**Folding camera quadcopter for beginners**

**Who and why**
- First-time pilots who want steady holiday video. They carry the aircraft in a day bag and fly it by phone.
- Our customer is a brand selling online. Parcels are dropped, and an aircraft that arrives damaged or confuses its owner comes back.

**Flying**
- Take-off mass under 250 g, for the lighter registration rules. No payload beyond its camera.
- 18 minutes of hover, at about 50 W from a 7.4 V battery.
- Lift at least 1.4 times the weight, even on a nearly empty battery.
- Heading readable at dusk from the ground.

**Camera**
- 1080p video, stabilised, from level to straight down.
- Holds a level view with the aircraft 25° nose-down or rolled 30°, and a straight-down view at 10° nose-up. Smooths heading twitches of 15° either way.
- Never closer than 10 mm to flat ground when landed.

**Size and handling**
- Folded: within 260 x 120 x 95 mm, propellers fitted.
- Open: no more than 300 mm wide over the turning propellers.
- Opens without tools and stays open at full throttle.
- Battery swapped without tools, and impossible to connect reversed.
- Charges through USB-C, also when folded. Takes a microSD card.
- Owner can replace a propeller with a small screwdriver.

**Environment**
- Dry outdoor use, 0 to 40 °C.
- Survives a 1 m drop.

**Business**
- 60,000 a year.
- Lower-middle price: cost matters in every part, but a flimsy feel would bring returns.
- The maker is a consumer-electronics firm with moulding, presswork, board assembly, printing, painting and final assembly. Its suppliers cover castings, machined and turned parts, springs, rubber, extrusions, magnets, motors, optics, batteries and packaging.

**Design reasoning**

**1. What the brief asks of the structure**

At 283 g, the mass tallied in section 7, each rotor carries about 0.7 N in hover. I take 1.4 N upward at each motor as the structural case. Folding, dropping and battery pulls load the plastic harder than flight does, so hinges and latch get the attention.

**2. Propellers as large as nose and width allow**

Large, slow propellers save power. I choose 100 mm, with the front shafts 160 mm apart: 262 mm over the tips. A 127 mm propeller with the same room beside the nose would need 316 mm, over the limit.

- The front motors lean 2° outward, which leaves about 5 mm between blade and nose.
- The rear motors lean 7° outward and 12° forward. A change of thrust there then turns the aircraft through a lever of about 23 mm, besides the propeller's own drag torque. The price is a hover about 6° nose-up, which the gimbal takes out.
- Diagonal rotors share a direction, so torques cancel and yaw can be steered. Moulded pips match anticlockwise blades to their arms.

**3. Direct-drive motors**

Brushed motors with gears are cheaper, but brushes and teeth wear, and worn aircraft are returned. I buy 2003 brushless outrunners of 2,900 rpm/V, which give 3.3 mN·m per ampere.

- Hover: 12,000 rpm and 2 A, or 6.6 mN·m against 8 rated.
- Peak: 16,200 rpm and 4 A, or 13 mN·m. Lift rises with speed squared: (16,200/12,000)² = 1.8 times hover.
- Hover power: 4 x (6.6 mN·m x 1,257 rad/s + 2² x 0.4 Ω) = 40 W, plus up to 8 W for electronics.

**4. Where four arms go when folded**

Fixed arms cannot meet the folded size. Folding all four along the body fails too: a rear pod swung forward would lie within 4 mm, along the body, of where the front pod lies, at nearly the same height. So the front arms fold back along the waist and the rear arms trail behind the tail, each through 111.5°. With the blades turned fore and aft, the folded aircraft is about 233 x 105 x 80 mm.

The rear arms then block the battery's way out. The charger is therefore in the aircraft, to charge it open or folded.

**5. A hinge that stays open**

A friction hinge loosens with wear. Each arm instead has a 2.5 mm steel pin, an acetal face cam and a coil spring.

- The spring (0.8 mm wire, two working coils, 7.3 mm free, 5.0 mm fitted) gives 12.9 N/mm x 2.3 mm = 30 N.
- On 50° flanks at 2.65 mm mean radius that holds 30 x 1.19 x 2.65 = 95 N·mm before friction; the motor's reaction is 13 N·mm.
- At both stops the lobes still stand 7° up their flanks, so the spring keeps pushing the arm against its stop.
- Front thrust tips the arm over the inboard edge of its foot, 2.9 mm behind the pin's axis, with 1.4 N x 62 mm = 87 N·mm. The spring resists with 30 x 2.9 = 87, and the arm's weight adds about 10: a narrow margin. The fixed cam ring also guides the eye's top. Creep or tolerance that lengthens the fitted spring by 0.3 mm uses that margin up, so a stronger spring or a wider foot has to be worked out before release.

Arms and frame are PC-ABS, for toughness. The pin's head and clip are there to keep the 30 N from spreading the ears; creep in warm storage is a weak spot.

**6. Steadying the camera**

A fixed camera with electronic stabilising is lighter, but it cannot look straight down. I use three direct-drive axes: pitch -30° to 105°, roll ±35°, yaw ±20°.

- Motors rated 2 mN·m suffice for the weights; the drag of the leads has still to be measured. In pitch, even all 7 g of camera at the lens face, 13 mm out, needs 0.9 mN·m. In roll, the 2.1 g pitch motor 12 mm off axis needs 0.25. In yaw, the camera 9 mm ahead of the axis needs 0.6 with the aircraft on its side.
- The pitch axis has its motor on one side. On the other, an MR74 bearing runs on a hollow brass journal that passes the camera's cores.
- Four hollow silicone balls carry the gimbal. At about 0.6 N/mm each under 19 g it bounces near 57 Hz; hover shakes at 200 Hz.
- The yaw arm is glass-filled nylon. A 1 m drop is estimated to put about 90 MPa into it, against a strength near 110.
- The legs hold the pitch axis 29.2 mm up. At the worst mix of pitch and roll the camera reaches 18 mm below it, leaving 11 mm.

**7. Battery against mass**

Two 2,200 mAh cells hold 16.3 Wh, or 19.5 minutes at 50 W with nothing in reserve. They weigh 70 g. My tally of the whole aircraft is 283 g before wires. Only cells of about half the capacity would bring it under 250 g, and they would halve the flight. I keep the flight time and report the mass as missed. Before release more than 33 g has to go, all of it still in the model, and the cells can give under 6 g of it if 15 Wh are to remain for 18 minutes at 50 W. So I ask the buyer which comes first, staying under 250 g or the 18 minutes.

The 38 mm wide pack slides in from the tail. A tongue in its floor latches it with a 1 mm barb. A lug in the bay stops a reversed pack before the contacts meet; the boards have no other protection against reversal.

**8. Boards, heat and leads**

- The flight board lies over the battery on silicone grommets, with vents at the tail.
- The video board lies under the bay. Its 1.2 W chip presses on a finned aluminium sink above vents in the belly. Windows in the frame's sides give access to its USB-C socket on the right and its microSD slot on the left. The socket reaches into its window, to 0.3 mm from the outside, for a plug would not seat fully from the board's edge. The slot is wider than its window and ends 1.8 mm from the outside.
- The compass sits in the rear left leg, 60 mm and more from the battery leads, but only about 35 mm below its own motor's magnets; its error with the motor running must be checked. The antennas sit in the front legs.
- Three phase wires and the lights' wires run through each arm, are gripped by a rubber clamp, pass round the pin and leave the eye through a 140° gate.
- The camera's leads cross roll in a loose half turn (38 mm long, 34 needed) and yaw in a free S.
- The left front pod shows red lights; the right one shows green ahead and blue to the side. Each pod's only lamp faces ahead, so the side lenses get just its stray light.

**9. Making it**

- *Injection moulding* for the housings, arms, legs, propellers, lenses and cams: 60,000 a year pays for tools. Walls are mostly 0.9 to 1.25 mm with about 1° of draft, and edges where the parting line climbs lean 3.5°.
- *Materials:* PC-ABS for loaded shells, its flame-retardant grade for the battery, ABS for covers, glass-filled nylon for propellers, acrylic for lenses.
- *Pressed silicone:* dampers and grommets. *Moulded TPU:* feet, hub caps and cable clamps.
- *Metal:* headed and grooved hinge pins, coiled springs, turned journal, sawn and drilled heat sink.
- *Circuit boards:* seven designs in FR4, etched, with parts placed and soldered.
- *Bought:* motors, cameras, satellite receiver, antennas, cells, connectors, bearing, switch, clips and screws. One 1.7 x 5 screw serves 36 places.

**10. Assembly and service**

1. Fit contacts, video board, spacers and heat sink to the frame.
2. Build each arm with motor, lights and leads; close it with its leg; add spring and cam.
3. Set the arms in the frame, screw on the tray and fit the satellite module to it. Screw on the hinge retainers, then pin and clip the hinges.
4. Fit the flight board, and solder the motor leads.
5. Build and hang the gimbal, and fit its board.
6. Plug in the video board's leads, then close the belly.
7. Fit the top cover and check rotor directions on a bench supply; then fit the propellers.
8. Build the battery separately and slide it in.

Two screws under a cap release a propeller. To change a leg, the arm comes out of its hinge first, for the leg's cover encircles the pin's sleeve; then three or four screws hold it, and on three of the legs the lead of an antenna or the compass as well.

**11. Check against the brief**

- Under 250 g: **missed**, about 283 g before wires.
- 18 minutes at 50 W and 7.4 V: **to be tested**; little reserve.
- Lift 1.4 times weight on a low battery: **to be tested**; estimated 1.6 at 6.8 V.
- Folded size: **met**, 233 x 105 x 80 mm with blades aligned.
- Open width: **met**, 262 mm.
- 1080p video: **met** by the bought camera module. Camera angles: **met**, with 5° to spare on every axis. Picture steadiness: **to be tested**.
- Ground clearance: **met**, 11 mm.
- Opens without tools: **met**. Stays open at full throttle: **to be tested**, with hinge creep.
- Battery swap without tools: **met**, with the rear arms open. Reversal: **met** by the key, which stops the pack over 3 mm short; the contacts touch only in the last 2.4 mm.
- USB-C charging, also folded: **to be tested**. microSD: **to be tested**; the slot is there, but a fingernail has to push the card through the window.
- Propeller replacement: **met**. Heading readable at dusk: **missed**; the coloured lights are there, but the tail lenses face upward and the side lenses have no lamp of their own. Lamps that show to the side, behind and below have to be added.
- 1 m drop: **to be tested**, yaw arm first.
- 0 to 40 °C: **to be tested**, especially the motor drivers.
- Cost: **not costed**.
- Parcel drops: **not shown**; the packaging isn't in the model yet and has to be designed.
- Flying by phone: **to be tested**; the antennas are there, but neither range nor app is shown.
- Solid feel and clear handling: **to be tested** with first-time owners; the rear arms must fold first and open last.

design.py (build123d, millimetres) builds the pieces and their assembly, and ends with product, the parts list, where each made piece names the folder of its shop programs. Its other words: bodies: what moves as one, the first standing still; joins: how the copies of a body hold; joints: a tree, each at 0 in the pose drawn; stops: copies that meet at the end of a range; followers: pushed along until they touch; springs: their two ends; cables: drawn only; order: each copy with the way it comes from, and how far; show: about six seconds of the product at work; limbs: a latch, tab or flap that bends as part of its piece; yearly: how many are made in a year; spec: the ratings, loads, sizes and flows of such a product; drives: what moves each axis; tools: tool points with their payload; balances: it walks, flies, swims or balances. Part 1 of 4:

FILE: design.py
"""Folding camera quadcopter of the 250 g class. The nose points to -y; the aircraft's left is +x. Handed pieces are drawn as the left one."""

from functools import cache
from math import asin, atan2, copysign, cos, degrees, hypot, radians, sin, sqrt, tan
from typing import NamedTuple

from build123d import *


LEFT, RIGHT = SIDES = (1, -1)
WALL, SMALL_WALL = 0.9, 1.15  # the thinnest that PC-ABS fills; the camera's small pieces have the thicker one
DRAFT, FINE_DRAFT = 1.0, 0.8
SHUT_OFF = 3.5  # an edge at which the parting line climbs leans so much
ROOT_R = 0.6  # in the corners where loaded walls meet
PLAY = 0.1  # a side, between mouldings
BOSS, PILOT, CLEAR, SINK = 3.6, 1.3, 1.9, 3.6  # for the 1.7 thread-forming screw: boss, pilot, free hole, room for the head
SCREW_CUP, PILOT_DEPTH = SINK + 2 * WALL + 0.2, 5
M2_CLEAR, M14_CLEAR = 2.2, 1.5

# Rotor motor, 2003 outrunner; z = 0 is its mounting face
CAN_D, CAN_FOOT, CAN_H = 25, 2, 9.5
MOTOR_BASE_D, MOTOR_BASE_H = 19, 2.5
MOTOR_PCD, MOTOR_HOLE_ANGLES = 12, (0, 120, 240)  # 3 x M2
STATOR_D, STATOR_Z, STATOR_H, SLOTS, POLES = 20, 4.6, 3, 9, 12
AIR_GAP, MAGNET_T = 0.2, 1.5
SHAFT_D, BEARING_D, BEARING_W, BEARING_Z = 2, 5, 2.5, (1, 5.5)  # 2 x 5 x 2.5
PROP_SEAT = CAN_FOOT + CAN_H
PROP_PILOT, PROP_SCREWS = 1.5, [(0, -2.5), (0, 2.5)]  # T-mount: a 1.5 pilot and 2 x M2 at 5
BELL_HOLES = PROP_SCREWS + [(y, x) for x, y in PROP_SCREWS]  # the propeller's gate mark lies in the spare pair
MOTOR_WELL_D, MOTOR_FLOOR = 21, 1.6
LEAD_HOLE_X, LEAD_HOLE_D = -7.6, 4

# Propeller, 100 x 76 (4 x 3 in): radius, chord, thickness, height of the chord's middle over the seat
PROP_D, PROP_PITCH = 100, 76
BLADE = [(3.9, 8.4, 1.8, 8.8), (10, 12.8, 1.5, 9.3), (17, 14.2, 1.35, 10), (25, 12.8, 1.25, 11), (34, 10.4, 1.2, 12.2), (42, 7.8, 1.1, 13.3), (PROP_D / 2, 5.2, 1, 14.4)]
BLADE_ROOT_ANGLE, BLADE_CAMBER = 49, 0.05
BLADE_TAIL, BLADE_BEVEL, BLADE_EDGE = 0.9, 0.8, 0.3  # the section thins to the least wall that fills, then runs out over this length to a fine trailing edge
NACA = (1.4845, -0.63, -1.758, 1.4215, -0.518)  # half the thickness of a four-digit section, by the root and the first four powers of the chord
MARK_D, MARK_H, BLADE_MARK_ROW = 1.2, 0.25, 2  # a pip on each anticlockwise blade and on its arm; on the blade
FRONT_HUB_D, FRONT_HUB_H, HUB_NECK_D, HUB_NECK_H = 16.2, 13.4, 14.4, 3.8
REAR_HUB_D, REAR_HUB_H, REAR_HUB_WAIST, REAR_BLADE_DROP = 10.4, 11.6, 3, 1.6
HUB_WELL_D, HUB_FLOOR, CAP_SPIGOT = 8.4, 2, 2.4
HUB_LUG = (3.65, 2, 1)  # a front cap snaps under two lugs: their radius, width and height
HUB_SLOT_W, CAP_PRESS = 3.9, 0.04  # a rear hub is open only over its screws, and solid under the blades; its cap is so much tight a side


class Arm(NamedTuple):
    """An arm lies along its own x from the hinge to the motor, at its true height."""

    motor: tuple  # middle of the motor's mounting face
    length: float
    sweep: float  # from outboard, toward the tail
    lean: tuple  # of the motor: outboard, forward
    eye_top: float
    plan: tuple  # corners of one side: x, y, radius
    top: tuple  # x, z, radius
    seam: tuple  # x, z, radius
    leg: tuple  # sections: z, from x, to x, width, corner radius
    screws: tuple  # x, y, height of the seam there
    light: float  # x of the light in the arm's top
    mark: float  # x of the pip that calls for an anticlockwise propeller

    @property
    def hinge(self):
        return self.motor[0] - self.length * cos(radians(self.sweep)), self.motor[1] - self.length * sin(radians(self.sweep))


FRONT_SPAN, REAR_SPAN, WHEELBASE = 160, 150, 125  # at the motors' feet: the rear pair leans out to 152 and more
FRONT_LENGTH, REAR_LENGTH = 59, 44.5
EYE_R, EYE_H, ARM_EDGE, ARM_SIDE = 6, 13.4, 1.2, 1.1
ARM_ROOF = 1
FRONT = Arm(
    motor=(FRONT_SPAN / 2, -WHEELBASE / 2, 47), length=FRONT_LENGTH, sweep=-30, lean=(2, 0), eye_top=56,
    plan=((-EYE_R, EYE_R, EYE_R), (38, EYE_R, 22), (FRONT_LENGTH - 2, 15, 4), (FRONT_LENGTH + 12.3, 10.8, 3), (FRONT_LENGTH + 15.2, 4.5, 3)),
    top=((-20, 56, 0), (14, 56, 100), (32, 55.1, 25), (50, 46.5, 20), (85, 46.2, 0)),
    seam=((-20, 43.6, 0), (10, 43.6, 60), (33, 42.2, 40), (55, 34.8, 12), (85, 34.8, 0)),
    leg=((41.5, 35.5, 55.3, 10.6, 3), (37.5, 40.2, 55.2, 10.3, 3), (34.5, 41.6, 55.1, 10.1, 3), (31, 42.1, 54.8, 9.8, 3), (4.2, 42.6, 52.4, 7.8, 2.4), (1.3, 44.8, 50.6, 5.6, 2)),
    screws=((13, 0, 43.4), (33.5, 0, 41.8), (FRONT_LENGTH - 6.5, -8, 35.7), (FRONT_LENGTH - 1, 10.6, 34.8)), light=26, mark=36,
)
REAR = Arm(
    motor=(REAR_SPAN / 2, WHEELBASE / 2, 46), length=REAR_LENGTH, sweep=-5, lean=(7, 12), eye_top=50.5,
    plan=((-EYE_R, EYE_R, EYE_R), (18, EYE_R, 22), (REAR_LENGTH - 2, 16, 9), (REAR_LENGTH + 13, 11.8, 7), (REAR_LENGTH + 16.8, 4.5, 7)),
    top=((-20, 50.5, 0), (21, 50.5, 30), (38, 44.9, 20), (75, 44.2, 0)),
    seam=((-20, 38.1, 0), (9, 38.1, 20), (20, 37, 20), (75, 37, 0)),
    leg=((37.5, 29, 57.6, 15, 6), (33, 30.6, 56.4, 14.2, 6), (28, 31.8, 54.8, 13.2, 5.5), (23, 33.4, 53.8, 12.2, 5), (4.2, 44.4, 53, 7.8, 2.4), (1.3, 46, 51.6, 5.6, 2)),
    screws=((13, 0, 37.7), (REAR_LENGTH - 1, 10.9, 37), (REAR_LENGTH - 1, -10.9, 37)), light=26, mark=13,
)
FRONT_PROP_ANGLE, REAR_PROP_ANGLE = 0, -47
POD_BELLY = 1.1  # the dish under a pod
BAND_W, BAND_FOOT, BAND_PROUD = 5.4, 44, 0.15
TAIL_LENS, TAIL_LENS_T, TAIL_LENS_FLARE = (5, 7.4), 0.9, 19
POD_LENS_Z, FRONT_LENS, SIDE_LENS = 40.1, (11.2, 8.2, 2.6), (5.6, 8.2, 1.6)  # width, height, corner
LIGHT_BOARD = (9, 5.6, 0.8)
LIGHT_WINDOW = (4.4, 4)
LIGHT_SETBACK = 3.7  # from a pod's face to its board
ARM_PANEL, ARM_PANEL_DEPTH = (6.5, 22, 43, 48.6), 0.45  # sunk into the front of a rear arm: from x, to x, from z, to z
ARM_VENTS, ARM_VENT = (38.4, 40.6, 42.8), (1.1, 4.6)
FOOT_D, FOOT_STEM, FOOT_BARB = 4.6, 2.4, 0.35
CLAMP, CLAMP_SLOT, CLAMP_AT = (3, 3.8, 3.8), (1.6, 2.9), (17.4, 2.93, 1.5)  # grips the leads before the hinge; z from the seam
ANTENNA = (4, 0.8, 22)
ANTENNA_Z = 7
COMPASS_BOARD, COMPASS_X, COMPASS_Z = (5.4, 10, 0.8), 46.6, 15.5  # in the rear left leg, 60 and more from the battery's leads and the drivers

# Folding hinge, the same four times; heights from the top of the eye
FOLD = 111.5
LOBES = 2
PIN_D, PIN_HEAD, PIN_GROOVE_D, CLIP_T = 2.5, (4.4, 0.8), 1.9, 0.5  # groove for DIN 6799 1.9
PIN_FIT, PIN_RUN = 2.6, 2.7
EYE_SLEEVE_D = 6
EAR_R, EAR_T, EAR_GAP = 4.2, 1.8, 0.1
RETAINER_GAP, RETAINER_T = 0.2, 1.3
CAM_D, CAM_T, CAM_KEY = 7.05, 1.4, (1.5, 4.5)  # key: width, reach
CAM_FLAT = CAM_D / 2 - 0.55  # from the axis, between the keys: there the gate mark clears the eye's bore
CAM_RING_D, EYE_BORE = 7.2, 7.45  # the fixed ring is the eye's upper bearing
CAM_RING_H, LOBE_H, NOTCH_H, LOBE_TOP, LOBE_FLANK, LOBE_SPAN = 1.8, 1.3, 1.1, 0.5, 50, (1.9, 3.4)
PRELOAD_ANGLE = 7  # at either stop the lobes stand so far up their flanks; the play of keys and pin takes 3 of it
LOBE_ANGLE = (360 / LOBES - FOLD) / 2  # from the middle of a notch, at either stop
SPRING_POCKET = 8.7
SPRING_WIRE, SPRING_D, SPRING_COILS, SPRING_FREE = 0.8, 6.2, 2, 7.3
WIRE_GATE, GATE_POST = (55, 195), (6.4, 1.4)  # where the leads leave the eye, in degrees from the arm; the round end of the wall there: radius, diameter
EAR_TOP = -EYE_H - EAR_GAP
RETAINER_TOP = RETAINER_GAP + RETAINER_T
PIN_TOP = RETAINER_TOP - PIN_HEAD[1]  # the head lies flush
CLIP_TOP = EAR_TOP - EAR_T  # the clip is fitted with the ears pressed together, and then bears the spring
CAM_RISE = (LOBE_SPAN[1] * sin(radians(PRELOAD_ANGLE))) * tan(radians(LOBE_FLANK))
CAM_Z = RETAINER_GAP - CAM_RING_H + NOTCH_H - CAM_RISE - LOBE_H - CAM_T
SPRING_FITTED = CAM_Z + SPRING_POCKET
RETAINER_SCREWS = [(-8.8, -9.5), (-8.8, 9.5)]
RETAINER = [(-11, -11.8, 2), (-6, -11.8, 2), (-4, -8.4, 1), (3.4, -8.4, 1), (3.4, 8.4, 1), (-4, 8.4, 1), (-6, 11.8, 2), (-11, 11.8, 2)]

# Top cover: y, half width at the seam, height of the shoulder, half width of the top, height of the top
NOSE_Y, CHEEK_Y, TAIL_Y = -66, -62.5, 70
COVER = [
    (NOSE_Y, 28.4, 64, 19.4, 68.8), (-56, 31, 64, 21.4, 70.1), (-46, 32.2, 63.5, 22.6, 70.8), (-36, 32.6, 63, 23.1, 71), (-26, 31.8, 63, 22.7, 71),
    (-16, 29.6, 62.5, 21.7, 71), (-6, 27, 62.5, 20.6, 71), (4, 24.8, 62, 19.7, 71), (14, 23.4, 62, 19.1, 71), (24, 23.1, 61.5, 18.7, 71),
    (34, 23.7, 60.5, 18.5, 70.5), (44, 25.9, 58.5, 17.8, 69.6), (54, 27.6, 57, 14.8, 68.7), (63, 26.8, 56.5, 10.2, 68), (72, 23, 56, 6, 67.2),
]
SEAM_Z, REAR_SEAM_Z = FRONT.eye_top + RETAINER_TOP, REAR.eye_top + RETAINER_TOP
SEAM_SLOPE = (30, 46)
COVER_WALL = 1
SKIRT_FOOT, SKIRT_LEAN = 50, 4
BROW_W, BROW_FOOT = 35, 56.2
NOTCH = [(-15, BROW_FOOT - 0.6, 0), (15, BROW_FOOT - 0.6, 0), (12.1, 57.2, 2.5), (11.1, 62.8, 1.2), (-11.1, 62.8, 1.2), (-12.1, 57.2, 2.5)]
NOSE_SLOT, NOSE_SLOT_Z = (13, 2.2), 60.7
NOSE_FLANGE_TOP, NOSE_FLANGE_Z = 64.4, 1.15
PORT_X, PORT_Z, PORT_D, PORT_RECESS_D, PORT_FACE = 22.8, 64.4, 8.4, 10.4, -66.5
PORT_RELIEF_D = 3  # through a port's floor, for the gate mark on the window's back
# The fairing round a port: y, inner x, outer x, bottom, top, corner radius
FAIRING = [(PORT_FACE, 17.3, 28.5, 58.6, 70.2, 5.2), (-65.3, 16.8, 29, 58.1, 70.9, 5.4), (-62, 16.6, 29.2, 57.9, 71.3, 5.4), (-56, 16.9, 29.3, 58, 71.5, 5.4), (-45, 19.4, 26.4, 60, 69.4, 3.3)]
FAIRING_SLOT, FAIRING_SLOT_AT = (3.4, 2.4), (22.3, -57)
BUTTON, BUTTON_Y, BUTTON_TRAVEL = (10.8, 8), 21, 0.25
BUTTON_FLOAT = 0.5  # under the cover, so that no tolerance presses the switch
GUIDE, GUIDE_Y = (10.4, 1.5), 33
TAIL_VENTS, TAIL_VENT, TAIL_VENT_PITCH, TAIL_VENT_Z = 9, (2.4, 8.6), 3.6, 58  # air from the nose and the gimbal's bay crosses the flight board and leaves here
COVER_SCREWS = [(25.3, -51), (24.7, 50.5)]

# Frame
HULL_W, HULL_FRONT, HULL_FOOT, HULL_DRAFT, HULL_WALL = 45.2, -30, 22.2, 0.6, 1.25
DECK_Z = 28.95  # underside of the battery bay's floor
BAY_X = 17.8  # half the gap between the cheeks
CHEEK_FLOOR = [(10, 43.2, 0), (23, 43.2, 25), (30.2, 44.2, 2), (33.5, 48.5, 0), (33.5, 70, 0), (10, 70, 0)]  # seen from the front
FLANGE_T, FLANGE_R, FLANGE_Y = 1, 0.45, (-24.5, 53.5)
SHELF_Z, SHELF_T, SHELF_Y, SHELF_WALL, SHELF_WALL_END = 61.3, 1.2, (-59.5, -40.5), 2, -45.2
TAIL_STOP_X = 23.1  # the folded rear arm stops on a post at the tail
GUIDE_RIBS = (-8, 10, 28)
DECK_WINDOWS = [(0, -12, 14, 18), (0, 0, 34, 16), (0, 23, 34, 15), (0, 37.3, 34, 9), (0, 51.5, 34, 11), (-10.5, 56, 13, 11), (10.5, 56, 13, 11)]  # x, y, width, length
CABLE_WINDOW = (14.2, -25.6, 7, 5)
NICHE_X, NICHE_Y = 19.4, 54.5  # the side wall steps in behind the rear hinge
STOP_END, MOUTH_BEVEL = 6.9, 0.3  # of the front arm's stop, along the arm; leads the battery in
BELLY_SCREWS, BELLY_BOSS_Z = [(0, -25.5), (0, 60)], 24
BELLY_VENTS, BELLY_VENT = [(x, y) for x in (-8.4, 8.4) for y in (-9, -2, 5, 12)], (11.2, 2.6)
AIR_NOTCHES, AIR_NOTCH = (-11, 11), (9, 2.6)
SOCKETS_Y = 35
SOCKET_WINDOWS = [(RIGHT, 9.6, 24.2, 28.1), (LEFT, 11.8, 25.6, 28.1)]  # USB-C, 8.94 x 3.26, and microSD, 11 wide: side, width, from z, to z
CHARGING_SOCKET, CARD_SLOT = (8.94, 3.26, 7.35), (14, 1.9, 15)  # width, height, depth
CHARGING_MOUTH, CARD_MOUTH = 22, 20.5  # from the aircraft's middle; the socket reaches into its window, the slot stays behind the wall

# Tray over the battery, boards and sensors
TRAY_Z, TRAY_W, TRAY_FRONT, TRAY_BRIDGE_Y = 52.2, 42, -28.5, 54.5
TRAY_SCREWS = [(0, -26.5), (24.2, 58.8), (-24.2, 58.8)]
TRAY_WINDOWS = [(-7.5, 7.5, -23, -1), (-12.5, 12.5, 1.5, 24), (-12.5, 12.5, 28, 51), (-14, 14, 59, 66.5)]
TRAY_WIRE_HOLE, TRAY_RAIL = (22.4, 62.9, 3.2, 4.2), (13.9, 15.1)
FLIGHT_BOARD, FLIGHT_BOARD_AT = (38, 54, 1.0), (0, 26, 56.2)
FLIGHT_HOLES = [(x, y) for x in (-15.5, 15.5) for y in (-8, 8)]
GROMMET_D, GROMMET_LIP, GROMMET_NECK, GROMMET_POST, WASHER = 5.6, 0.8, 4.5, 3.3, (2.2, 5, 0.3)
SWITCH_H = 7
CHARGE_LIGHTS, CHARGE_LIGHT_PITCH = 4, 2.4
GPS_BOARD, GPS_Y, GPS_PATCH = (29, 24, 1), -15, (18, 18, 2)
GPS_DAMPERS = [(x, GPS_Y + y) for x in (-11.6, 11.6) for y in (-9, 9)]
VIDEO_BOARD, VIDEO_BOARD_Y, VIDEO_BOARD_TOP = (41.2, 68, 0.8), 12, 28.6
VIDEO_RESTS, VIDEO_REST_D = [(-11, 43.8), (11, 43.8)], 2.4  # deck and belly hold the board's tail between them
VIDEO_CHIP, THERMAL_PAD = (12, 12, 1), 0.7  # the 1 mm pad, squeezed
SINK_W, SINK_L, SINK_BASE, SINK_FINS, SINK_FIN, SINK_PITCH = 30, 28, 1, 7, (1, 2.6), 3
SINK_SCREWS = [(-11, -11.7), (11, -11.7), (0, 11.7)]
SINK_TOP = VIDEO_BOARD_TOP - VIDEO_BOARD[2] - VIDEO_CHIP[2] - THERMAL_PAD
POST_D, POST_HOLE, POST_SHORT = 3.4, 3.6, 0.2  # the posts end short, so that the screws clamp sink, spacers and board
FLOW_CAMERA, FLOW_CAMERA_Y, FLOW_LENS = (8.5, 8.5, 4.5), 51, 5
DAMPER_GAP, DAMPER_NECK, DAMPER_HEAD, DAMPER_BORE = 5.9, 3.4, (4.4, 1.2), 2.2
DAMPER_D, DAMPER_WALL, DAMPER_SHOULDER = 8, 0.55, 0.4  # 0.6 N/mm in 40 Shore A: the gimbal bounces at 60 Hz, under a third of the rotors' turning

# Battery
PACK_W, PACK_Y, PACK_Z = 38, (-17, 77), (30.3, 50.4)
PACK_SEAM, PACK_TABS, PACK_CORNER = 40.4, (-13.6, 58, 67), 2
PACK_WALL, PACK_FLOOR = 1, 1.1  # of the case, which has the latch
PACK_GRIPS, PACK_GRIP = (71, 73, 75), (1, 0.6, 7)  # ribs for finger and thumb: width, how proud, height from the seam
CELL, CELL_Y, CELL_TAPE = (34, 62, 8.2), 24, 0.2
PACK_BOARD, PACK_BOARD_Y, PACK_SLOT_DEPTH = (33, 17, 0.8), -11, 1.2
SOCKET, BLADE_COUNT, BLADE_PITCH, BLADE_T, BLADE_LEAD_IN = (16.4, 5.8, 6.4), 6, 2.5, 0.5, 0.6
CONTACT_Y, CONTACT_SCREW_X, CONTACT_SEAT = -20, 10.5, 38
LATCH_W, LATCH_ROOT, LATCH_CATCH, LATCH_BARB, LATCH_SLIT = 24, 58, 67.6, 1, 1
LATCH_PLAY, LATCH_GAP = 0.6, 3.2  # behind the barb, more than case, frame and contacts stray together; over the thumb plate
LATCH_LIP, LATCH_HOOK = (4.6, 1.1), 1.8  # the finger that lifts the lip pulls on its hook
PACK_KEY = (8, 12.4, 3.7, 2.9)  # a dent in the case: from x, to x, length, height

# Gimbal
PITCH_Y, GIMBAL_Z, YAW_Y = -57, 29.2, -50.5
YAW_RANGE, ROLL_RANGE, PITCH_RANGE = 20, 35, (-30, 105)  # level to straight down, and room to hold that while the aircraft tilts
YAW_STOP, ROLL_STOP = YAW_RANGE + 5, ROLL_RANGE + 5  # where each axis finds its zero; in pitch the hood meets the yoke at 110
YAW_FINGER, ROLL_PEG, ROLL_PEG_R = (2, 8.9), (1.6, 3.6), 8.1  # width, reach; diameter, length
CAMERA_W, CAMERA_H, CAMERA_FACE, CAMERA_BACK, HOOD_T = 18.8, 16.6, -70, -48.5, 3.6
LENS_OPENING, LENS_D, LENS_GLASS_D, SENSOR_Y = (10.6, 13.4), 9.6, 6.6, -59.4
LENS_SEAT = 1.15  # in the hood
BARREL_R, BARREL_X = 8, 14.7
CAMERA_SCREWS = [(-3.5, 1.2), (3.5, 1.2)]
YOKE_X, YOKE_T, YOKE_R, YOKE_BACK, YOKE_CAP_H = 15, 1.5, 7.2, -44, 2.5
YOKE_CAP_END, YOKE_PEGS = -46.6, [(7, -3.9), (7, 3.9)]
YOKE_NOTCH_W = 4.6  # for the pitch motor's flat lead, 4 wide, or the camera's cores
SMALL_MOTOR_D, SMALL_MOTOR_H, SMALL_BASE_H, SMALL_SCREW_R = 13, 6, 1.7, 3.5  # 1103 gimbal motor
SMALL_PILOT = (2, 0.5)  # centres a motor
GYRO_BOARD = (11, 6, 0.8)  # on the camera's back wall
PITCH_BEARING, PITCH_BEARING_X = (4, 7, 2.5), -13.7  # MR74: bore, outside, width
JOURNAL_BORE, JOURNAL_FLANGE, JOURNAL_CHAMFER, JOURNAL_EASE = 2.5, (5.5, 0.4), 0.3, 0.2
LEAD_SLEEVE = (1.8, 2.4)
JOURNAL_SEAT = YOKE_X + YOKE_T - JOURNAL_FLANGE[1]  # its flange lies flush
JOURNAL_LENGTH = JOURNAL_SEAT + PITCH_BEARING_X + PITCH_BEARING[2]
YAW_ARM_T, YAW_SHIELD_W = 1.5, 29.4
BASE_W, BASE_T, BASE_Y, BASE_Z = 34.4, 1.1, (-61, -40.5), (47, SHELF_Z - DAMPER_GAP)
GIMBAL_DAMPERS = [(x, YAW_Y + y) for x in (-12.4, 12.4) for y in (-6.2, 6.2)]
GIMBAL_BOARD, GIMBAL_BOARD_AT, GIMBAL_HOLES = (33, 24, 0.8), (0, -46.5, 64.3), [(-5.5, -9), (5.5, -9), (0, 3.5)]

# Where leads end on the boards, in each board's own coordinates
MOTOR_PADS, MOTOR_PAD_Y = (9.7, 12.2, 14.7), 24.6
BATTERY_PADS, SENSE_PADS = [(2.8, -24), (-2.8, -24)], [(-6.8, -25.2), (6.8, -25.2)]
LIGHT_PAD_X, LIGHT_PADS = 17.2, (1.15, 3.45)
COMPASS_PADS = [(x, 25.4) for x in (0.6, 2.4, 4.2, 6)]
GPS_PLUG, GIMBAL_PLUG, VIDEO_PLUG = (0, -14), (-10.4, 0), (10.4, 0)
VIDEO_SUPPLY_PLUG, CAMERA_PLUG, FLOW_PLUG, ANTENNA_PLUGS = (-9, -30.4), (8, -30.6), (0, 30.2), [(-15.6, 5.4), (15.6, 5.4)]
GIMBAL_SUPPLY_PLUG, GYRO_PLUG, GIMBAL_MOTOR_PLUGS = (-12, -5), (12, -5), [(-10.3, 8.3), (0, 8.3), (10.3, 8.3)]
CELL_PADS = [(12.6, 4.5), (-12.6, 0), (12.6, -4.5)]
LIGHT_BOARD_PADS = [(-3.3, 0), (3.3, 0)]
COMPASS_BOARD_PADS, GYRO_BOARD_PADS = [(x, y) for y in (2.2, 3.8) for x in (-0.9, 0.9)], [(-4.3, y) for y in (-1.8, -0.6, 0.6, 1.8)]
PHASE_D, LIGHT_D, SIGNAL_D, COAX_D, COMPASS_LEAD_D, BATTERY_LEAD_D, FLEX_T, TAB_T, LOOM_PITCH = 0.8, 0.5, 0.5, 0.8, 0.8, 1.8, 0.15, 0.2, 0.85


# Features that many pieces use; each adds to, or cuts from, the part being built

ADD, CUT, KEEP = Mode.ADD, Mode.SUBTRACT, Mode.INTERSECT
STANDING = (Align.CENTER, Align.CENTER, Align.MIN)
FAR = 200


def polar(r, angle):
    return r * cos(radians(angle)), r * sin(radians(angle))


def rectangle(width, length, radius=0, at=(0, 0)):
    return [(at[0] + a * width / 2, at[1] + b * length / 2, radius) for a, b in ((-1, -1), (1, -1), (1, 1), (-1, 1))]


def between(x0, x1, y0, y1, radius=0):
    return rectangle(abs(x1 - x0), abs(y1 - y0), radius, ((x0 + x1) / 2, (y0 + y1) / 2))


def sided(corners, side):
    return [(side * x, y, r) for x, y, r in corners]


def spread(count, pitch):
    return [(k - (count - 1) / 2) * pitch for k in range(count)]


def mirrored(places):
    return [(side * x, y) for x, y in places for side in SIDES]


def both_sides(corners):
    return corners + sided(corners, RIGHT)[::-1]


def outline(corners, grow=0.0, plane=Plane.XY):
    """A sketch face through corners (u, v, radius), grown by the same amount all round."""
    if sum(a[0] * b[1] - b[0] * a[1] for a, b in zip(corners, [*corners[1:], corners[0]])) < 0:
        corners = corners[::-1]
    points, bends, edges = [Vector(c[0], c[1]) for c in corners], [], []
    for k, point in enumerate(points):
        come, go = (point - points[k - 1]).normalized(), (points[(k + 1) % len(points)] - point).normalized()
        turn = atan2(come.cross(go).Z, come.dot(go))
        point += Vector(come.Y + go.Y, -come.X - go.X) * (grow / (1 + come.dot(go)))
        radius = corners[k][2] and max(corners[k][2] + copysign(1, turn) * grow, 0.2)
        run = radius * tan(abs(turn) / 2)
        bends.append((point - come * run, point + (go - come).normalized() * (radius / cos(turn / 2) - radius), point + go * run))
    for (start, middle, end), following in zip(bends, [*bends[1:], bends[0]]):
        if (end - start).length > 1e-6:
            edges.append(Edge.make_three_point_arc(start, middle, end))
        if (following[0] - end).length > 1e-6:
            edges.append(Edge.make_line(end, following[0]))
    return plane * Face(Wire(edges))


def block(corners, root, tip, grow=0.0, draft=DRAFT, mode=ADD, plane=Plane.XY):
    """An outline extruded from root to tip, narrowing by its draft."""
    ends = (root, grow), (tip, grow - abs(tip - root) * tan(radians(draft)))
    return loft([outline(corners, g, plane.offset(z)) for z, g in ends], ruled=True, mode=mode)


def splayed(corners, root, tip, drafts, grow=0.0, mode=ADD):
    """An outline (x, y) extruded from root to tip; the side that follows each corner leans outward by a draft of its own."""
    points = [Vector(c[0], c[1]) for c in corners]
    sides = [(b - a).normalized() for a, b in zip(points, [*points[1:], points[0]])]
    hand = copysign(1, sum(points[k - 1].cross(point).Z for k, point in enumerate(points)))
    ends = []
    for z in (root, tip):
        out = [hand * (grow + abs(z - root) * tan(radians(draft))) for draft in drafts]
        moved = [point + (sides[k - 1] * out[k] - sides[k] * out[k - 1]) / sides[k - 1].cross(sides[k]).Z for k, point in enumerate(points)]
        ends.append(outline([(point.X, point.Y, 0) for point in moved], plane=Plane.XY.offset(z)))
    return loft(ends, ruled=True, mode=mode)


def boss(at, diameter, root, tip, draft=FINE_DRAFT, mode=ADD, plane=Plane.XY):
    """A round post from root to tip, narrowing by its draft."""
    seat = Plane(plane.from_local_coords((at[0], at[1], root)), plane.x_dir, plane.z_dir * copysign(1, tip - root))
    height, radius = abs(tip - root), diameter / 2
    return add(Solid.make_cone(radius, radius - height * tan(radians(draft)), height, seat) if draft else Solid.make_cylinder(radius, height, seat), mode=mode)


def post(at, diameter, root, tip, mode=ADD):
    """A screw boss that has that diameter at its tip."""
    return boss(at, diameter + 2 * abs(tip - root) * tan(radians(FINE_DRAFT)), root, tip, mode=mode)


def hole(at, diameter, mouth, floor, draft=0.0, plane=Plane.XY):
    return boss(at, diameter, mouth, floor, draft, CUT, plane)


def pilot(at, mouth, floor, mode=CUT):
    """The cored hole that a thread-forming screw goes into."""
    return boss(at, PILOT + 0.06, mouth, floor, mode=mode)


def across(profile, grow=0.0, mode=KEEP, plane=Plane.XZ):
    """A side view, extruded right across the part."""
    return extrude(outline(profile, grow, plane), FAR, both=True, mode=mode)


def under(line):
    return [*line, (line[-1][0], -FAR, 0), (line[0][0], -FAR, 0)]


def turned(profile, mode=ADD):
    """A section (r, z, corner radius) revolved about z."""
    return revolve(outline(profile, plane=Plane.XZ), Axis.Z, mode=mode)


FROM_FRONT = Plane((0, 0, 0), (1, 0, 0), (0, -1, 0))  # u is x, v is z; its offsets run toward the nose
FROM_SIDE = Plane.YZ  # u is y, v is z


# Body

SEAM_LINE = [(-FAR, SEAM_Z, 0), (SEAM_SLOPE[0], SEAM_Z, 0), (SEAM_SLOPE[1], REAR_SEAM_Z, 0), (FAR, REAR_SEAM_Z, 0)]
COVER_TOP = max(row[4] for row in COVER)
HULL = between(-HULL_W / 2, HULL_W / 2, HULL_FRONT, TAIL_Y, 2)
FLIGHT_BOARD_TOP = FLIGHT_BOARD_AT[2] + FLIGHT_BOARD[2]
BRIDGE_Z = REAR.eye_top + RETAINER_GAP
TRAY_SEAT = both_sides([(TRAY_W / 2 + 0.4, TRAY_BRIDGE_Y - 2, 0), (TRAY_W / 2 + 0.4, TRAY_BRIDGE_Y - PLAY, 0), (40, TRAY_BRIDGE_Y - PLAY, 0), (40, TAIL_Y + 5, 0)])
RETAINER_SEAT = [(FRONT.hinge[0] + u - 1.5 * (u == RETAINER[0][0]), FRONT.hinge[1] + v, r * (u > RETAINER[0][0])) for u, v, r in RETAINER]  # open to the gimbal's bay
HULL_TAPER = (HULL_FOOT - SEAM_Z) * tan(radians(HULL_DRAFT))
DECK_TOP = DECK_Z + HULL_WALL
FRONT_EAR, REAR_EAR, RETAINER_Z = FRONT.eye_top + EAR_TOP, REAR.eye_top + EAR_TOP, FRONT.eye_top + RETAINER_GAP
RETAINER_BOSSES = mirrored([(FRONT.hinge[0] + x, FRONT.hinge[1] + y) for x, y in RETAINER_SCREWS])
CONTACT_SCREWS = mirrored([(CONTACT_SCREW_X, CONTACT_Y)])
CHEEK_SCREWS = mirrored(COVER_SCREWS[:1])


def seam_at(y):
    share = min(max((y - SEAM_SLOPE[0]) / (SEAM_SLOPE[1] - SEAM_SLOPE[0]), 0), 1)
    return SEAM_Z + share * (REAR_SEAM_Z - SEAM_Z)


def on_arm(arm, x, y):
    """Where a point of the open left arm lies in the plan."""
    along, aside = polar(x, arm.sweep), polar(y, arm.sweep + 90)
    return arm.hinge[0] + along[0] + aside[0], arm.hinge[1] + along[1] + aside[1]


def fairing(side, inset):
    """The swelling behind a port; as a room it is open downward."""
    rows = [(y, x0, x1, SKIRT_FOOT if inset else z0, z1, r) for y, x0, x1, z0, z1, r in FAIRING[2 if inset else 0:]]
    loft([outline(between(side * x0, side * x1, z0, z1, r), -inset, FROM_FRONT.offset(-y)) for y, x0, x1, z0, z1, r in rows], ruled=True)


@cache
def cover_skin(inset=0.0):
    """The outer body of the top cover, or the room inside a wall of that thickness."""
    lean = tan(radians(SKIRT_LEAN))
    with BuildPart() as skin:
        sections = []
        for y, half, shoulder, crown, top in COVER:
            side = [(half + lean * (seam_at(y) - SKIRT_FOOT + 2 * inset), SKIRT_FOOT - 2 * inset, 0), (half - lean * (shoulder - seam_at(y)), shoulder, 7), (crown, top, 2.2)]
            sections.append(outline(both_sides(side), -inset * 1.04, FROM_FRONT.offset(-y)))
        loft(sections)
        across([(NOSE_Y - 1, 30, 0), (TAIL_Y + 3.9, 30, 0), (TAIL_Y - 2.3, 65, 6), (TAIL_Y - 14, 76, 0), (NOSE_Y - 1, 76, 0)], -inset, plane=FROM_SIDE)  # the tail slopes
        for side in SIDES if inset else ():
            fairing(side, inset)
        draft = FINE_DRAFT if inset else 0  # outside, a slide forms the nose
        plan = both_sides([(BROW_W / 2, NOSE_Y + 0.01, 1.2), (BROW_W / 2 + 0.2, CHEEK_Y, 0), (40, CHEEK_Y, 0), (40, 90, 0)])
        block(plan, BROW_FOOT - 10, 76, 10 * tan(radians(draft)) - inset, draft, KEEP)
        across([(NOSE_Y - 2, 65.6, 0), (NOSE_Y + 2.6, 70.2, 0), (NOSE_Y - 2, 72, 0)], inset, CUT, FROM_SIDE)  # the brow's edge is broken
        for side in () if inset else SIDES:
            fairing(side, 0)
    return skin.part


def below_cover_rim(lift=0.0):
    return under([(-FAR, BROW_FOOT + lift, 0), (CHEEK_Y - 0.15, BROW_FOOT + lift, 0), (CHEEK_Y - 0.1, SEAM_Z + lift, 0), *[(y, z + lift, r) for y, z, r in SEAM_LINE[1:]]])


def make_top_cover():
    with BuildPart() as cover:
        add(cover_skin())
        with BuildPart(mode=CUT):
            add(cover_skin(COVER_WALL))
            with BuildPart(mode=CUT):
                for x, y in mirrored(COVER_SCREWS):
                    post((x, y), BOSS, COVER_TOP, seam_at(y) - 1)
        across(below_cover_rim(), mode=CUT, plane=FROM_SIDE)
        with BuildPart(mode=CUT):
            block(NOTCH, -NOSE_Y + 1, -NOSE_Y - 2, draft=0, plane=FROM_FRONT)
            for x, y in mirrored(COVER_SCREWS):
                boss((x, y), PILOT, seam_at(y) - 1, seam_at(y) + 4.4, 0)
            for port in mirrored([(PORT_X, PORT_Z)]):
                boss(port, PORT_D, -PORT_FACE, -CHEEK_Y + 0.1, plane=FROM_FRONT)
                boss(port, PORT_RELIEF_D, -PORT_FACE, -CHEEK_Y - 2, plane=FROM_FRONT)
                boss(port, PORT_RECESS_D, -PORT_FACE, -PORT_FACE - 0.7, 57, plane=FROM_FRONT)
            for at in mirrored([FAIRING_SLOT_AT]):
                block(rectangle(*FAIRING_SLOT, 0.8, at), COVER_TOP + 2, COVER_TOP - 4, draft=0)
            block(rectangle(*BUTTON, BUTTON[1] / 2 - 0.2, (0, BUTTON_Y)), COVER_TOP + 1, COVER_TOP - 3, 0.25, 0)
            block(rectangle(*GUIDE, 0, (0, GUIDE_Y)), COVER_TOP + 1, COVER_TOP - 3, 0.05, 0)
            for x in spread(TAIL_VENTS, TAIL_VENT_PITCH):
                block(rectangle(*TAIL_VENT, 1, (x, TAIL_VENT_Z)), -TAIL_Y - 2, 5 - TAIL_Y, plane=FROM_FRONT)
    return cover.part


def make_nose_insert():
    """Fills the notch in the brow; z = 0 is the nose's face, and z points forward."""
    front, back = -NOSE_FLANGE_Z, -NOSE_FLANGE_Z - 1.2
    with BuildPart() as insert:
        block(NOTCH, back, -0.1, -0.05, 0)
        block(between(-15, 15, BROW_FOOT, NOSE_FLANGE_TOP, 0.6), front, back, draft=0)
        block(between(-14.4, 14.4, BROW_FOOT, BROW_FOOT + 1.2), front, NOSE_Y - BASE_Y[0] + 0.8, draft=0)  # closes the gap to the gimbal
        block(between(-20, 20, BROW_FOOT - 3, BROW_FOOT), 1, -6, draft=0, mode=CUT)
        across([(BROW_FOOT - 0.1, -0.6, 0), (58.8, -0.09, 0), (58.8, 1, 0), (BROW_FOOT - 0.1, 1, 0)], mode=CUT, plane=FROM_SIDE)
        block(rectangle(*NOSE_SLOT, 0.8, (0, NOSE_SLOT_Z)), 1, -3, draft=0, mode=CUT)
    return insert.part


def make_port_window():
    """A dark cup with a domed window; z = 0 is the floor of the port."""
    r, depth = PORT_D / 2 - 0.08, CHEEK_Y - PORT_FACE - 0.7
    with BuildPart() as window:
        turned([(0, 0, 0), (r, 0, 0), (r, depth - 0.3, 0.2), (r - 1, depth - 0.3, 0), (r - 1.4, 1.3, 0), (2.3, 1.3, 0), (1.4, 2.1, 2), (0, 2.1, 0)])
    return window.part


def make_power_button():
    """z = 0 is the underside of the cover; the stem stands on the switch."""
    face = rectangle(*BUTTON, BUTTON[1] / 2 - 0.2)
    with BuildPart() as button:
        block(face, -BUTTON_FLOAT - 0.1, COVER_WALL + 0.3, draft=2)
        fillet(button.edges().group_by(Axis.Z)[-1], 0.4)
        block(face, -BUTTON_FLOAT, -BUTTON_FLOAT - WALL, 1.1, 0)
        block(face, -BUTTON_FLOAT - WALL, 0.2, -WALL, 2, CUT)
        boss((0, 0), 2.6, 0.4, FLIGHT_BOARD_TOP + SWITCH_H - COVER_TOP + COVER_WALL, 1)
    return button.part


def make_light_guide():
    """Takes the charge lights up to the cover; drawn flat, y is its height over the flight board."""
    high = COVER_TOP - 0.5 - FLIGHT_BOARD_TOP
    with BuildPart() as guide:
        side = [(GUIDE[0] / 2 - 0.8, 1.4, 0.4), (GUIDE[0] / 2 + 1.2, high - 2.6, 0.4), (GUIDE[0] / 2 + 1.2, high - COVER_WALL - 0.02, 0), (GUIDE[0] / 2, high - COVER_WALL - 0.02, 0), (GUIDE[0] / 2, high, 0)]
        block(both_sides(side), -GUIDE[1] / 2, GUIDE[1] / 2, draft=0)
    return guide.part


def cheek(side, inset=0.0):
    """A cheek, or the room in it. Its rear wall runs along the open front arm, and is that arm's stop."""
    reach = EYE_R + 0.15 if inset else EYE_R - 0.4
    stop = [(*on_arm(FRONT, x, -reach), 0) for x in (STOP_END, -5)]
    neck = [(BAY_X, -36.6, 0)] if inset else [(HULL_W / 2 - 1, HULL_FRONT + WALL, 0), (BAY_X, HULL_FRONT + WALL, 0)]
    with BuildPart() as body:
        block(sided([(BAY_X, CHEEK_Y + 0.1, 1.5), (28, CHEEK_Y + 0.1, 1.4), (31.6, -52, 12), *stop, *neck], side), SEAM_Z + inset, 40, -inset)
        across(sided(CHEEK_FLOOR, side), -inset)
    return body.part


def front_hinge_pocket(side, grow=0.0):
    """The room that the front eye turns in, open upward. The stop's end is bevelled, and the side wall's end leans back."""
    inner, end, bevel = BAY_X + WALL + 0.6, on_arm(FRONT, STOP_END + 0.05, -EYE_R - 0.01), polar(4, FRONT.sweep - 30)
    x, y = end[0] + bevel[0], end[1] + bevel[1]
    corners = [(inner, -36.2), on_arm(FRONT, -6, -EYE_R - 0.01), end, (x, y), (FAR / 2, y), (FAR / 2, -26.4), (inner, -26.4)]
    splayed([(side * u, v) for u, v in corners], FRONT_EAR, SEAM_Z + 1, (HULL_DRAFT, HULL_DRAFT, FINE_DRAFT, 0, 0, SHUT_OFF, HULL_DRAFT), grow)


def rear_hinge_pocket(side, grow=0.0):
    """The room over the rear ear. Its front leans forward, and bevels the hull's side."""
    x, inner, back = HULL_W / 2 - (SEAM_Z - REAR_EAR) * tan(radians(HULL_DRAFT)), NICHE_X + 1.3, NICHE_Y + 1.2
    corners = [(x, NICHE_Y), (FAR / 2, NICHE_Y), (FAR / 2, FAR / 2), (inner, FAR / 2), (inner, back), (x - (back - NICHE_Y) * tan(radians(20)), back)]
    splayed([(side * u, v) for u, v in corners], REAR_EAR, SEAM_Z, (SHUT_OFF, 0, 0, HULL_DRAFT, 0, HULL_DRAFT), grow)


def bay_mouth(grow=0.0):
    """The bay's walls are bevelled at the tail, more and more up to the ears."""
    x = NICHE_X - 0.1 - (SEAM_Z + 1 - DECK_TOP) * tan(radians(HULL_DRAFT)) + MOUTH_BEVEL
    corners = both_sides([(x - 2, TAIL_Y - 2.3, 0), (x + 20, TAIL_Y + 19.7, 0)])
    block(corners, DECK_TOP - grow, REAR_EAR, grow, -SHUT_OFF)
    block(corners, REAR_EAR, SEAM_Z, grow + (REAR_EAR - DECK_TOP + grow) * tan(radians(SHUT_OFF)), -HULL_DRAFT)


def rear_stop():
    """A wall along the front of the open rear arm."""
    return [(*on_arm(REAR, x, y), 0) for x, y in ((-10, -EYE_R - 1.7), (4.6, -EYE_R - 1.7), (4.6, -EYE_R - 0.02), (-10, -EYE_R - 0.02))]


def rear_brace():
    """Runs along the front of the ear, from the side wall to the end of the stop."""
    (_, y, _), (knee, _, _), (end, far, _) = rear_wing(TRAY_BRIDGE_Y)[:3]
    return [(NICHE_X + 0.6, y, 0), (knee, y, 1), (end - 0.5, far - 0.2, 0), (end - 0.6, far + 1.6, 0), (knee + 2.8, far + 1.4, 0), (knee + 2.8, far - 0.7, 0), (knee - 0.4, y + 1.6, 0), (NICHE_X + 0.6, y + 1.6, 0)]


def rear_wing(front):
    x, y = REAR.hinge
    return [(NICHE_X, front, 0), (27.4, front, 1), (x + EAR_R + 0.3, 58.2, 1), (x + EAR_R + 0.3, y + EAR_R, EAR_R), (23.4, y + EAR_R, 0), (NICHE_X + 1.6, TAIL_Y, 0), (NICHE_X, TAIL_Y, 0)]


def upper_room(wall=HULL_WALL):
    """The battery bay and what lies over it; it is open at the tail."""
    niche = NICHE_X - 0.1 + HULL_WALL
    corners = both_sides([(HULL_W / 2, HULL_FRONT, 2), (HULL_W / 2, NICHE_Y + 1, 0), (niche, NICHE_Y + 1, 0), (niche, TAIL_Y + 8, 0)])
    with BuildPart() as room:
        block(corners, SEAM_Z + 1, DECK_Z + wall, -wall, HULL_DRAFT)
        fillet(room.edges().group_by(Axis.Z)[0], ROOT_R)
    add(room.part)


def lower_room():
    with BuildPart() as room:
        block(HULL, HULL_FOOT - 1, DECK_Z, HULL_TAPER - HULL_WALL, 0.6)
        fillet(room.edges().group_by(Axis.Z)[-1], ROOT_R)
    add(room.part, mode=CUT)


def cover_rim():
    """The plan of the cover's rim, as a sketch."""
    left = Edge.make_spline([Vector(half, y) for y, half, *_ in COVER])
    right = left.mirror(Plane.YZ)
    return Face(Wire([left, Edge.make_line(left @ 1, right @ 1), right, Edge.make_line(right @ 0, left @ 0)]))

def make_frame():
    x, y = FRONT.hinge
    with BuildPart() as frame:
        block(HULL, SEAM_Z, HULL_FOOT, draft=HULL_DRAFT)
        across(under(SEAM_LINE), plane=FROM_SIDE)
        with BuildPart():  # the flange closes the cover's overhang
            extrude(cover_rim(), SEAM_Z + 1, dir=(0, 0, 1))
            line = [(FLANGE_Y[0], SEAM_Z, 0), *SEAM_LINE[1:3], (FLANGE_Y[1], REAR_SEAM_Z, 0)]
            across(line + [(v, z - FLANGE_T, r) for v, z, r in line[::-1]], plane=FROM_SIDE)
        fillet([edge for edge in frame.edges(Select.NEW) if edge.length > 2 * FLANGE_T and edge.center().Z < seam_at(edge.center().Y) - FLANGE_T / 2], FLANGE_R)
        with BuildPart(mode=CUT):
            block(TRAY_SEAT, BRIDGE_Z, SEAM_Z, draft=0)
            for side in SIDES:
                rear_hinge_pocket(side)
        with BuildPart():  # cheeks, and the lower ears of the hinges
            for side in SIDES:
                add(cheek(side))
                web = [(BAY_X + 0.4, HULL_FRONT + 0.5, 0), (BAY_X + 0.4, -44, 2), (29.6, -44, 2), (*on_arm(FRONT, 4, -EYE_R + 1), 0), (23.6, HULL_FRONT + 0.5, 0)]
                block(sided(web, side), CHEEK_FLOOR[0][1] + 1, FRONT_EAR - EAR_T)  # ties the stop to the ear
                block(sided([(20, -36.4, 0), (*on_arm(FRONT, -2, -EYE_R + 0.5), 0), (x + EAR_R, y - 4, 3), (x + EAR_R, y + EAR_R, EAR_R), (20, -26.6, 0)], side), FRONT_EAR, FRONT_EAR - EAR_T, draft=0)
                block(sided(between(BAY_X + 1, x - 3, -37.6, HULL_FRONT + 1, 1), side), FRONT_EAR - 0.1, FRONT_EAR - EAR_T - 1.6)  # the ear is thicker at its root
                gusset = [(HULL_W / 2 - 0.8, FRONT_EAR - 0.5, 0), (x - 2, FRONT_EAR - 0.5, 0), (x - 2, FRONT_EAR - EAR_T, 0), (HULL_W / 2 - 0.8, FRONT_EAR - 6.5, 0)]
                block(sided(gusset, side), -HULL_FRONT - 0.8, -HULL_FRONT - 2.2, draft=0, plane=FROM_FRONT)
                block(sided(rear_wing(TRAY_BRIDGE_Y), side), REAR_EAR, REAR_EAR - EAR_T, draft=0)
        with BuildPart(mode=CUT):
            upper_room()
            for side in SIDES:
                add(cheek(side, HULL_WALL))
                front_hinge_pocket(side)
        lower_room()
        with BuildPart():  # the gimbal's shelf stands on the cheeks' inner walls
            edge = BAY_X + SHELF_WALL
            block(both_sides([(edge - 0.1, SHELF_Y[0], 0), (edge - 0.1, SHELF_WALL_END, 0), (16, SHELF_WALL_END, 0), (15.6, SHELF_Y[1], 2)]), SHELF_Z, SHELF_Z + SHELF_T, draft=0)
            for side in SIDES:
                loft([outline(sided(between(BAY_X - 0.1 + lean, edge - 0.1 + lean, SHELF_Y[0] - lean, SHELF_WALL_END + lean), side), plane=Plane.XY.offset(z))
                      for z, lean in ((SEAM_Z - 0.01, 0.1), (SHELF_Z + 0.1, 0))], ruled=True)
                block(sided(between(BAY_X + 0.6, edge + 0.2, CHEEK_Y + 1, SHELF_WALL_END + 0.3), side), CHEEK_FLOOR[0][1] + 0.5, SEAM_Z, draft=0.6)
            for u, v in GIMBAL_HOLES:
                boss((u, v + GIMBAL_BOARD_AT[1]), BOSS, SHELF_Z + 0.5, GIMBAL_BOARD_AT[2])
                boss((u, v + GIMBAL_BOARD_AT[1]), BOSS, SHELF_Z + 0.5, SHELF_Z - 1.6)
        with BuildPart():  # bosses, ribs and stops
            for at in RETAINER_BOSSES:
                post(at, BOSS - 0.2, CHEEK_FLOOR[0][1] + 0.5 if at[1] < y else DECK_TOP - 0.2, RETAINER_Z)
            for at in CHEEK_SCREWS:
                boss(at, SINK + 2 * WALL + 0.25, CHEEK_FLOOR[0][1] + 0.9, SEAM_Z)
            for at in CONTACT_SCREWS:
                post(at, BOSS, DECK_TOP - 0.1, CONTACT_SEAT)
            block(between(PACK_KEY[0] + 1.2, PACK_KEY[1] - 1.2, CONTACT_Y, PACK_Y[0] + PACK_KEY[2] - 0.3), DECK_TOP - 0.1, PACK_Z[0] + PACK_KEY[3] - 0.3)  # keys the battery
            post(TRAY_SCREWS[0], BOSS - 0.2, DECK_TOP - 0.1, TRAY_Z)
            block(between(-1.8, 1.8, HULL_FRONT + 0.5, TRAY_SCREWS[0][1]), DECK_TOP - 0.1, TRAY_Z, draft=FINE_DRAFT)
            for at in TRAY_SCREWS[1:]:
                post(at, BOSS - 0.2, REAR_EAR - 0.1, BRIDGE_Z)
            for side in SIDES:
                block(sided(between(BAY_X + 1.2, HULL_W / 2 - 0.7, HULL_FRONT + 0.9, FLANGE_Y[0] + 1), side), DECK_TOP - 0.1, FRONT_EAR)  # backs the root of the front ear
                block(sided(rear_stop(), side), REAR_EAR - 0.1, BRIDGE_Z, draft=0.6)
                block(sided(rear_brace(), side), REAR_EAR - 0.1, BRIDGE_Z, -0.02, 0.6)
                block(sided(between(NICHE_X + 0.5, TAIL_STOP_X, TAIL_Y - 1.5, TAIL_Y), side), REAR_EAR - 0.1, BRIDGE_Z, draft=0.6)
                for v in GUIDE_RIBS:
                    block(sided(between(PACK_W / 2 + 0.15, HULL_W / 2 - 0.6, v - 0.9, v + 0.9), side), DECK_TOP - 0.1, TRAY_Z, draft=0.6)
            for at in SINK_SCREWS:
                boss(at, POST_D + 2, DECK_Z + 0.1, VIDEO_BOARD_TOP)
                boss(at, POST_D, VIDEO_BOARD_TOP, SINK_TOP + POST_SHORT)
            for at in VIDEO_RESTS:
                boss(at, VIDEO_REST_D, DECK_Z + 0.1, VIDEO_BOARD_TOP)
            for at in BELLY_SCREWS:
                boss(at, BOSS, DECK_Z + 0.1, BELLY_BOSS_Z)
        with BuildPart(mode=CUT):  # seats and windows
            bay_mouth()
            for side in SIDES:
                block(sided(RETAINER_SEAT, side), RETAINER_Z, SEAM_Z + 1, PLAY, 0)
                block(rectangle(*CABLE_WINDOW[2:], 1, (side * CABLE_WINDOW[0], CABLE_WINDOW[1])), DECK_TOP + 0.1, DECK_Z - 0.1, draft=0)
            for u, v, width, length in DECK_WINDOWS:
                block(rectangle(width, length, 3, (u, v)), DECK_TOP + 0.1, DECK_Z - 0.1, draft=0)
            block(between(-LATCH_W / 2 + 0.5, LATCH_W / 2 - 0.5, LATCH_CATCH - 4, LATCH_CATCH + LATCH_PLAY), DECK_TOP + 0.1, DECK_Z - 0.1, draft=0)
            for u in AIR_NOTCHES:
                for v in (HULL_FRONT, TAIL_Y):
                    block(rectangle(AIR_NOTCH[0], 4, 0, (u, v)), HULL_FOOT - 0.1, HULL_FOOT + AIR_NOTCH[1], draft=0)
            for side, width, _, top in SOCKET_WINDOWS:  # open below, where the belly's tabs fill them
                block(rectangle(4, width, 0, (side * HULL_W / 2, SOCKETS_Y)), top, HULL_FOOT - 0.1, draft=-FINE_DRAFT)
        with BuildPart(mode=CUT):  # holes
            for at in RETAINER_BOSSES:
                pilot(at, RETAINER_Z, RETAINER_Z - PILOT_DEPTH, ADD)
            for at in CHEEK_SCREWS:
                boss(at, SINK + 0.25, CHEEK_FLOOR[0][1] - 1, SEAM_Z - FLANGE_T)
            for at in mirrored(COVER_SCREWS):
                boss(at, CLEAR, seam_at(at[1]) + 1, seam_at(at[1]) - 2, 0)
            for arm in (FRONT, REAR):
                for at in mirrored([arm.hinge]):
                    boss(at, PIN_FIT, arm.eye_top + EAR_TOP + 1, arm.eye_top + EAR_TOP - EAR_T - 1, 0)
            for at in CONTACT_SCREWS:
                pilot(at, CONTACT_SEAT, CONTACT_SEAT - PILOT_DEPTH, ADD)
            for at in GIMBAL_DAMPERS:
                boss(at, DAMPER_NECK, SHELF_Z - 1, SHELF_Z + 2, 0)
                boss(at, DAMPER_HEAD[0] + 0.2, SHELF_Z + WALL, SHELF_Z + 2, 0)
            for u, v in GIMBAL_HOLES:
                boss((u, v + GIMBAL_BOARD_AT[1]), PILOT, GIMBAL_BOARD_AT[2], SHELF_Z - 2, 0)
            for at, top in zip(TRAY_SCREWS, (TRAY_Z, BRIDGE_Z, BRIDGE_Z)):
                pilot(at, top, top - PILOT_DEPTH, ADD)
            for at in SINK_SCREWS:
                pilot(at, SINK_TOP + POST_SHORT, DECK_TOP + 0.1, ADD)
            for at in BELLY_SCREWS:
                pilot(at, BELLY_BOSS_Z, DECK_Z, ADD)
    return frame.part


def make_belly_cover():
    """z = 0 is the frame's lower edge."""
    inner = HULL_W / 2 + HULL_TAPER - HULL_WALL - PLAY
    with BuildPart() as belly:
        block(HULL, 0, -WALL, HULL_TAPER)
        chamfer(belly.edges().group_by(Axis.Z)[0], 0.3)
        for side in SIDES:
            for y0, y1 in ((-24, -14), (48, 62)):
                block(between(side * inner, side * (inner - SMALL_WALL), y0, y1), -0.1, 1.4)
        for side, width, foot, _ in SOCKET_WINDOWS:
            block(between(side * (inner - PLAY), side * (HULL_W / 2 + HULL_TAPER - 0.05), SOCKETS_Y - width / 2, SOCKETS_Y + width / 2), -0.1, foot - HULL_FOOT, draft=0.6)
        for at in VIDEO_RESTS:
            post(at, VIDEO_REST_D - 0.6, -0.1, VIDEO_BOARD_TOP - VIDEO_BOARD[2] - HULL_FOOT)
        block(rectangle(*FLOW_CAMERA[:2], 0.2, (0, FLOW_CAMERA_Y)), -0.1, 2, SMALL_WALL)
        block(rectangle(*FLOW_CAMERA[:2], 0, (0, FLOW_CAMERA_Y)), 2, 0, 0.08, 0, CUT)
        hole((0, FLOW_CAMERA_Y), FLOW_LENS + 1.4, -WALL, 0.1, 30)
        for at in BELLY_SCREWS:
            boss(at, SCREW_CUP, -0.1, BELLY_BOSS_Z - HULL_FOOT)
            hole(at, SINK, -WALL, BELLY_BOSS_Z - HULL_FOOT - WALL)
            hole(at, CLEAR, -WALL, 3)
        for at in BELLY_VENTS:
            block(rectangle(*BELLY_VENT, 1.2, at), 1, -2, draft=0, mode=CUT)
    return belly.part


def cam_ring(at, top):
    """The fixed half of a hinge's face cam: a ring with two wide notches, which hangs into the eye."""
    foot, half = top - CAM_RING_H, LOBE_ANGLE - PRELOAD_ANGLE
    boss(at, CAM_RING_D, top + 0.1, foot, 0)
    mouth = LOBE_TOP / 2 + (NOTCH_H + 0.2) / tan(radians(LOBE_FLANK))
    for middle in range(0, 360, 360 // LOBES):
        for angle in (middle - half, middle + half):
            ray = Plane((*at, foot), (*polar(1, angle + 90), 0), (*polar(1, angle), 0))
            block(both_sides([(mouth, -0.2, 0), (LOBE_TOP / 2, NOTCH_H, 0)]), 0.8, CAM_RING_D, draft=0, mode=CUT, plane=ray)
        block([(0, 0, 0), *[(*polar(CAM_RING_D, middle + turn), 0) for turn in (-half, half)]], -0.2, NOTCH_H, draft=0, mode=CUT, plane=Plane((*at, foot)))
    hole(at, PIN_FIT, top + 3, foot - 1)
    hole(at, PIN_HEAD[0] + 0.3, top + 3, top + RETAINER_T - PIN_HEAD[1])


def make_hinge_retainer():
    """The upper ear of a front hinge; z = 0 is its seat."""
    with BuildPart() as retainer:
        block(RETAINER, 0, RETAINER_T, draft=0)
        cam_ring((0, 0), 0)
        for at in RETAINER_SCREWS:
            hole(at, CLEAR, -1, 2)
    return retainer.part


def make_tray():
    """Roofs the battery bay, carries the flight board and the satellite module, and is the upper ear of both rear hinges."""
    half, top = TRAY_W / 2, TRAY_Z + WALL
    with BuildPart() as tray:
        block(both_sides([(15.4, TRAY_FRONT, 2), (15.4, -18, 2), (half, -14, 2), (half, SEAM_SLOPE[0], 0), (half - 2, SEAM_SLOPE[0] + 4, 0), (half - 2, TRAY_BRIDGE_Y + 2, 0)]), TRAY_Z, top, draft=0)
        block(both_sides(rear_wing(TRAY_BRIDGE_Y)[1:-1]), BRIDGE_Z, REAR_SEAM_Z, draft=0)
        block(between(2 - half, half - 2, TRAY_BRIDGE_Y, TRAY_BRIDGE_Y + 2), REAR_SEAM_Z - 0.1, TRAY_Z + 0.1, draft=0)
        for side in SIDES:
            block(between(side * TRAY_RAIL[0], side * TRAY_RAIL[1], -12, TRAY_BRIDGE_Y + 1), TRAY_Z + 0.1, BRIDGE_Z, draft=0)  # the battery slides under these rails
            cam_ring((side * REAR.hinge[0], REAR.hinge[1]), BRIDGE_Z)
            block(rectangle(*TRAY_WIRE_HOLE[2:], 1, (side * TRAY_WIRE_HOLE[0], TRAY_WIRE_HOLE[1])), top, BRIDGE_Z - 1, draft=0, mode=CUT)
        for x0, x1, y0, y1 in TRAY_WINDOWS:
            block(between(x0, x1, y0, y1, 3), top + 1, BRIDGE_Z - 1, draft=0, mode=CUT)
        for x, y in FLIGHT_HOLES:
            at, seat, tip = (x, y + FLIGHT_BOARD_AT[1]), FLIGHT_BOARD_AT[2] - GROMMET_LIP, FLIGHT_BOARD_TOP + GROMMET_LIP
            boss(at, GROMMET_D, top - 0.1, seat)
            boss(at, GROMMET_POST, seat, tip)  # the screw's washer bears on this post, not on the rubber
            pilot(at, tip, TRAY_Z)
        for at in GPS_DAMPERS:
            hole(at, DAMPER_NECK, top + 1, TRAY_Z - 1)
        for at in TRAY_SCREWS:
            hole(at, CLEAR, top + 1, BRIDGE_Z - 1)
    return tray.part


# Arms. Each is built along its own x, from the hinge's axis; the right ones are mirrored about that line


def arm_plan(arm):
    return [(x, -y, r) for x, y, r in arm.plan] + list(arm.plan[::-1])


def motor_seat(arm):
    """The motor's mounting face, in the arm's coordinates."""
    outboard, forward = (tan(radians(a)) for a in arm.lean)
    axis = Vector(outboard, -forward, 1).rotate(Axis.Z, -arm.sweep).normalized()
    return Plane((arm.length, 0, arm.motor[2]), Vector(axis.Z, 0, -axis.X), axis)
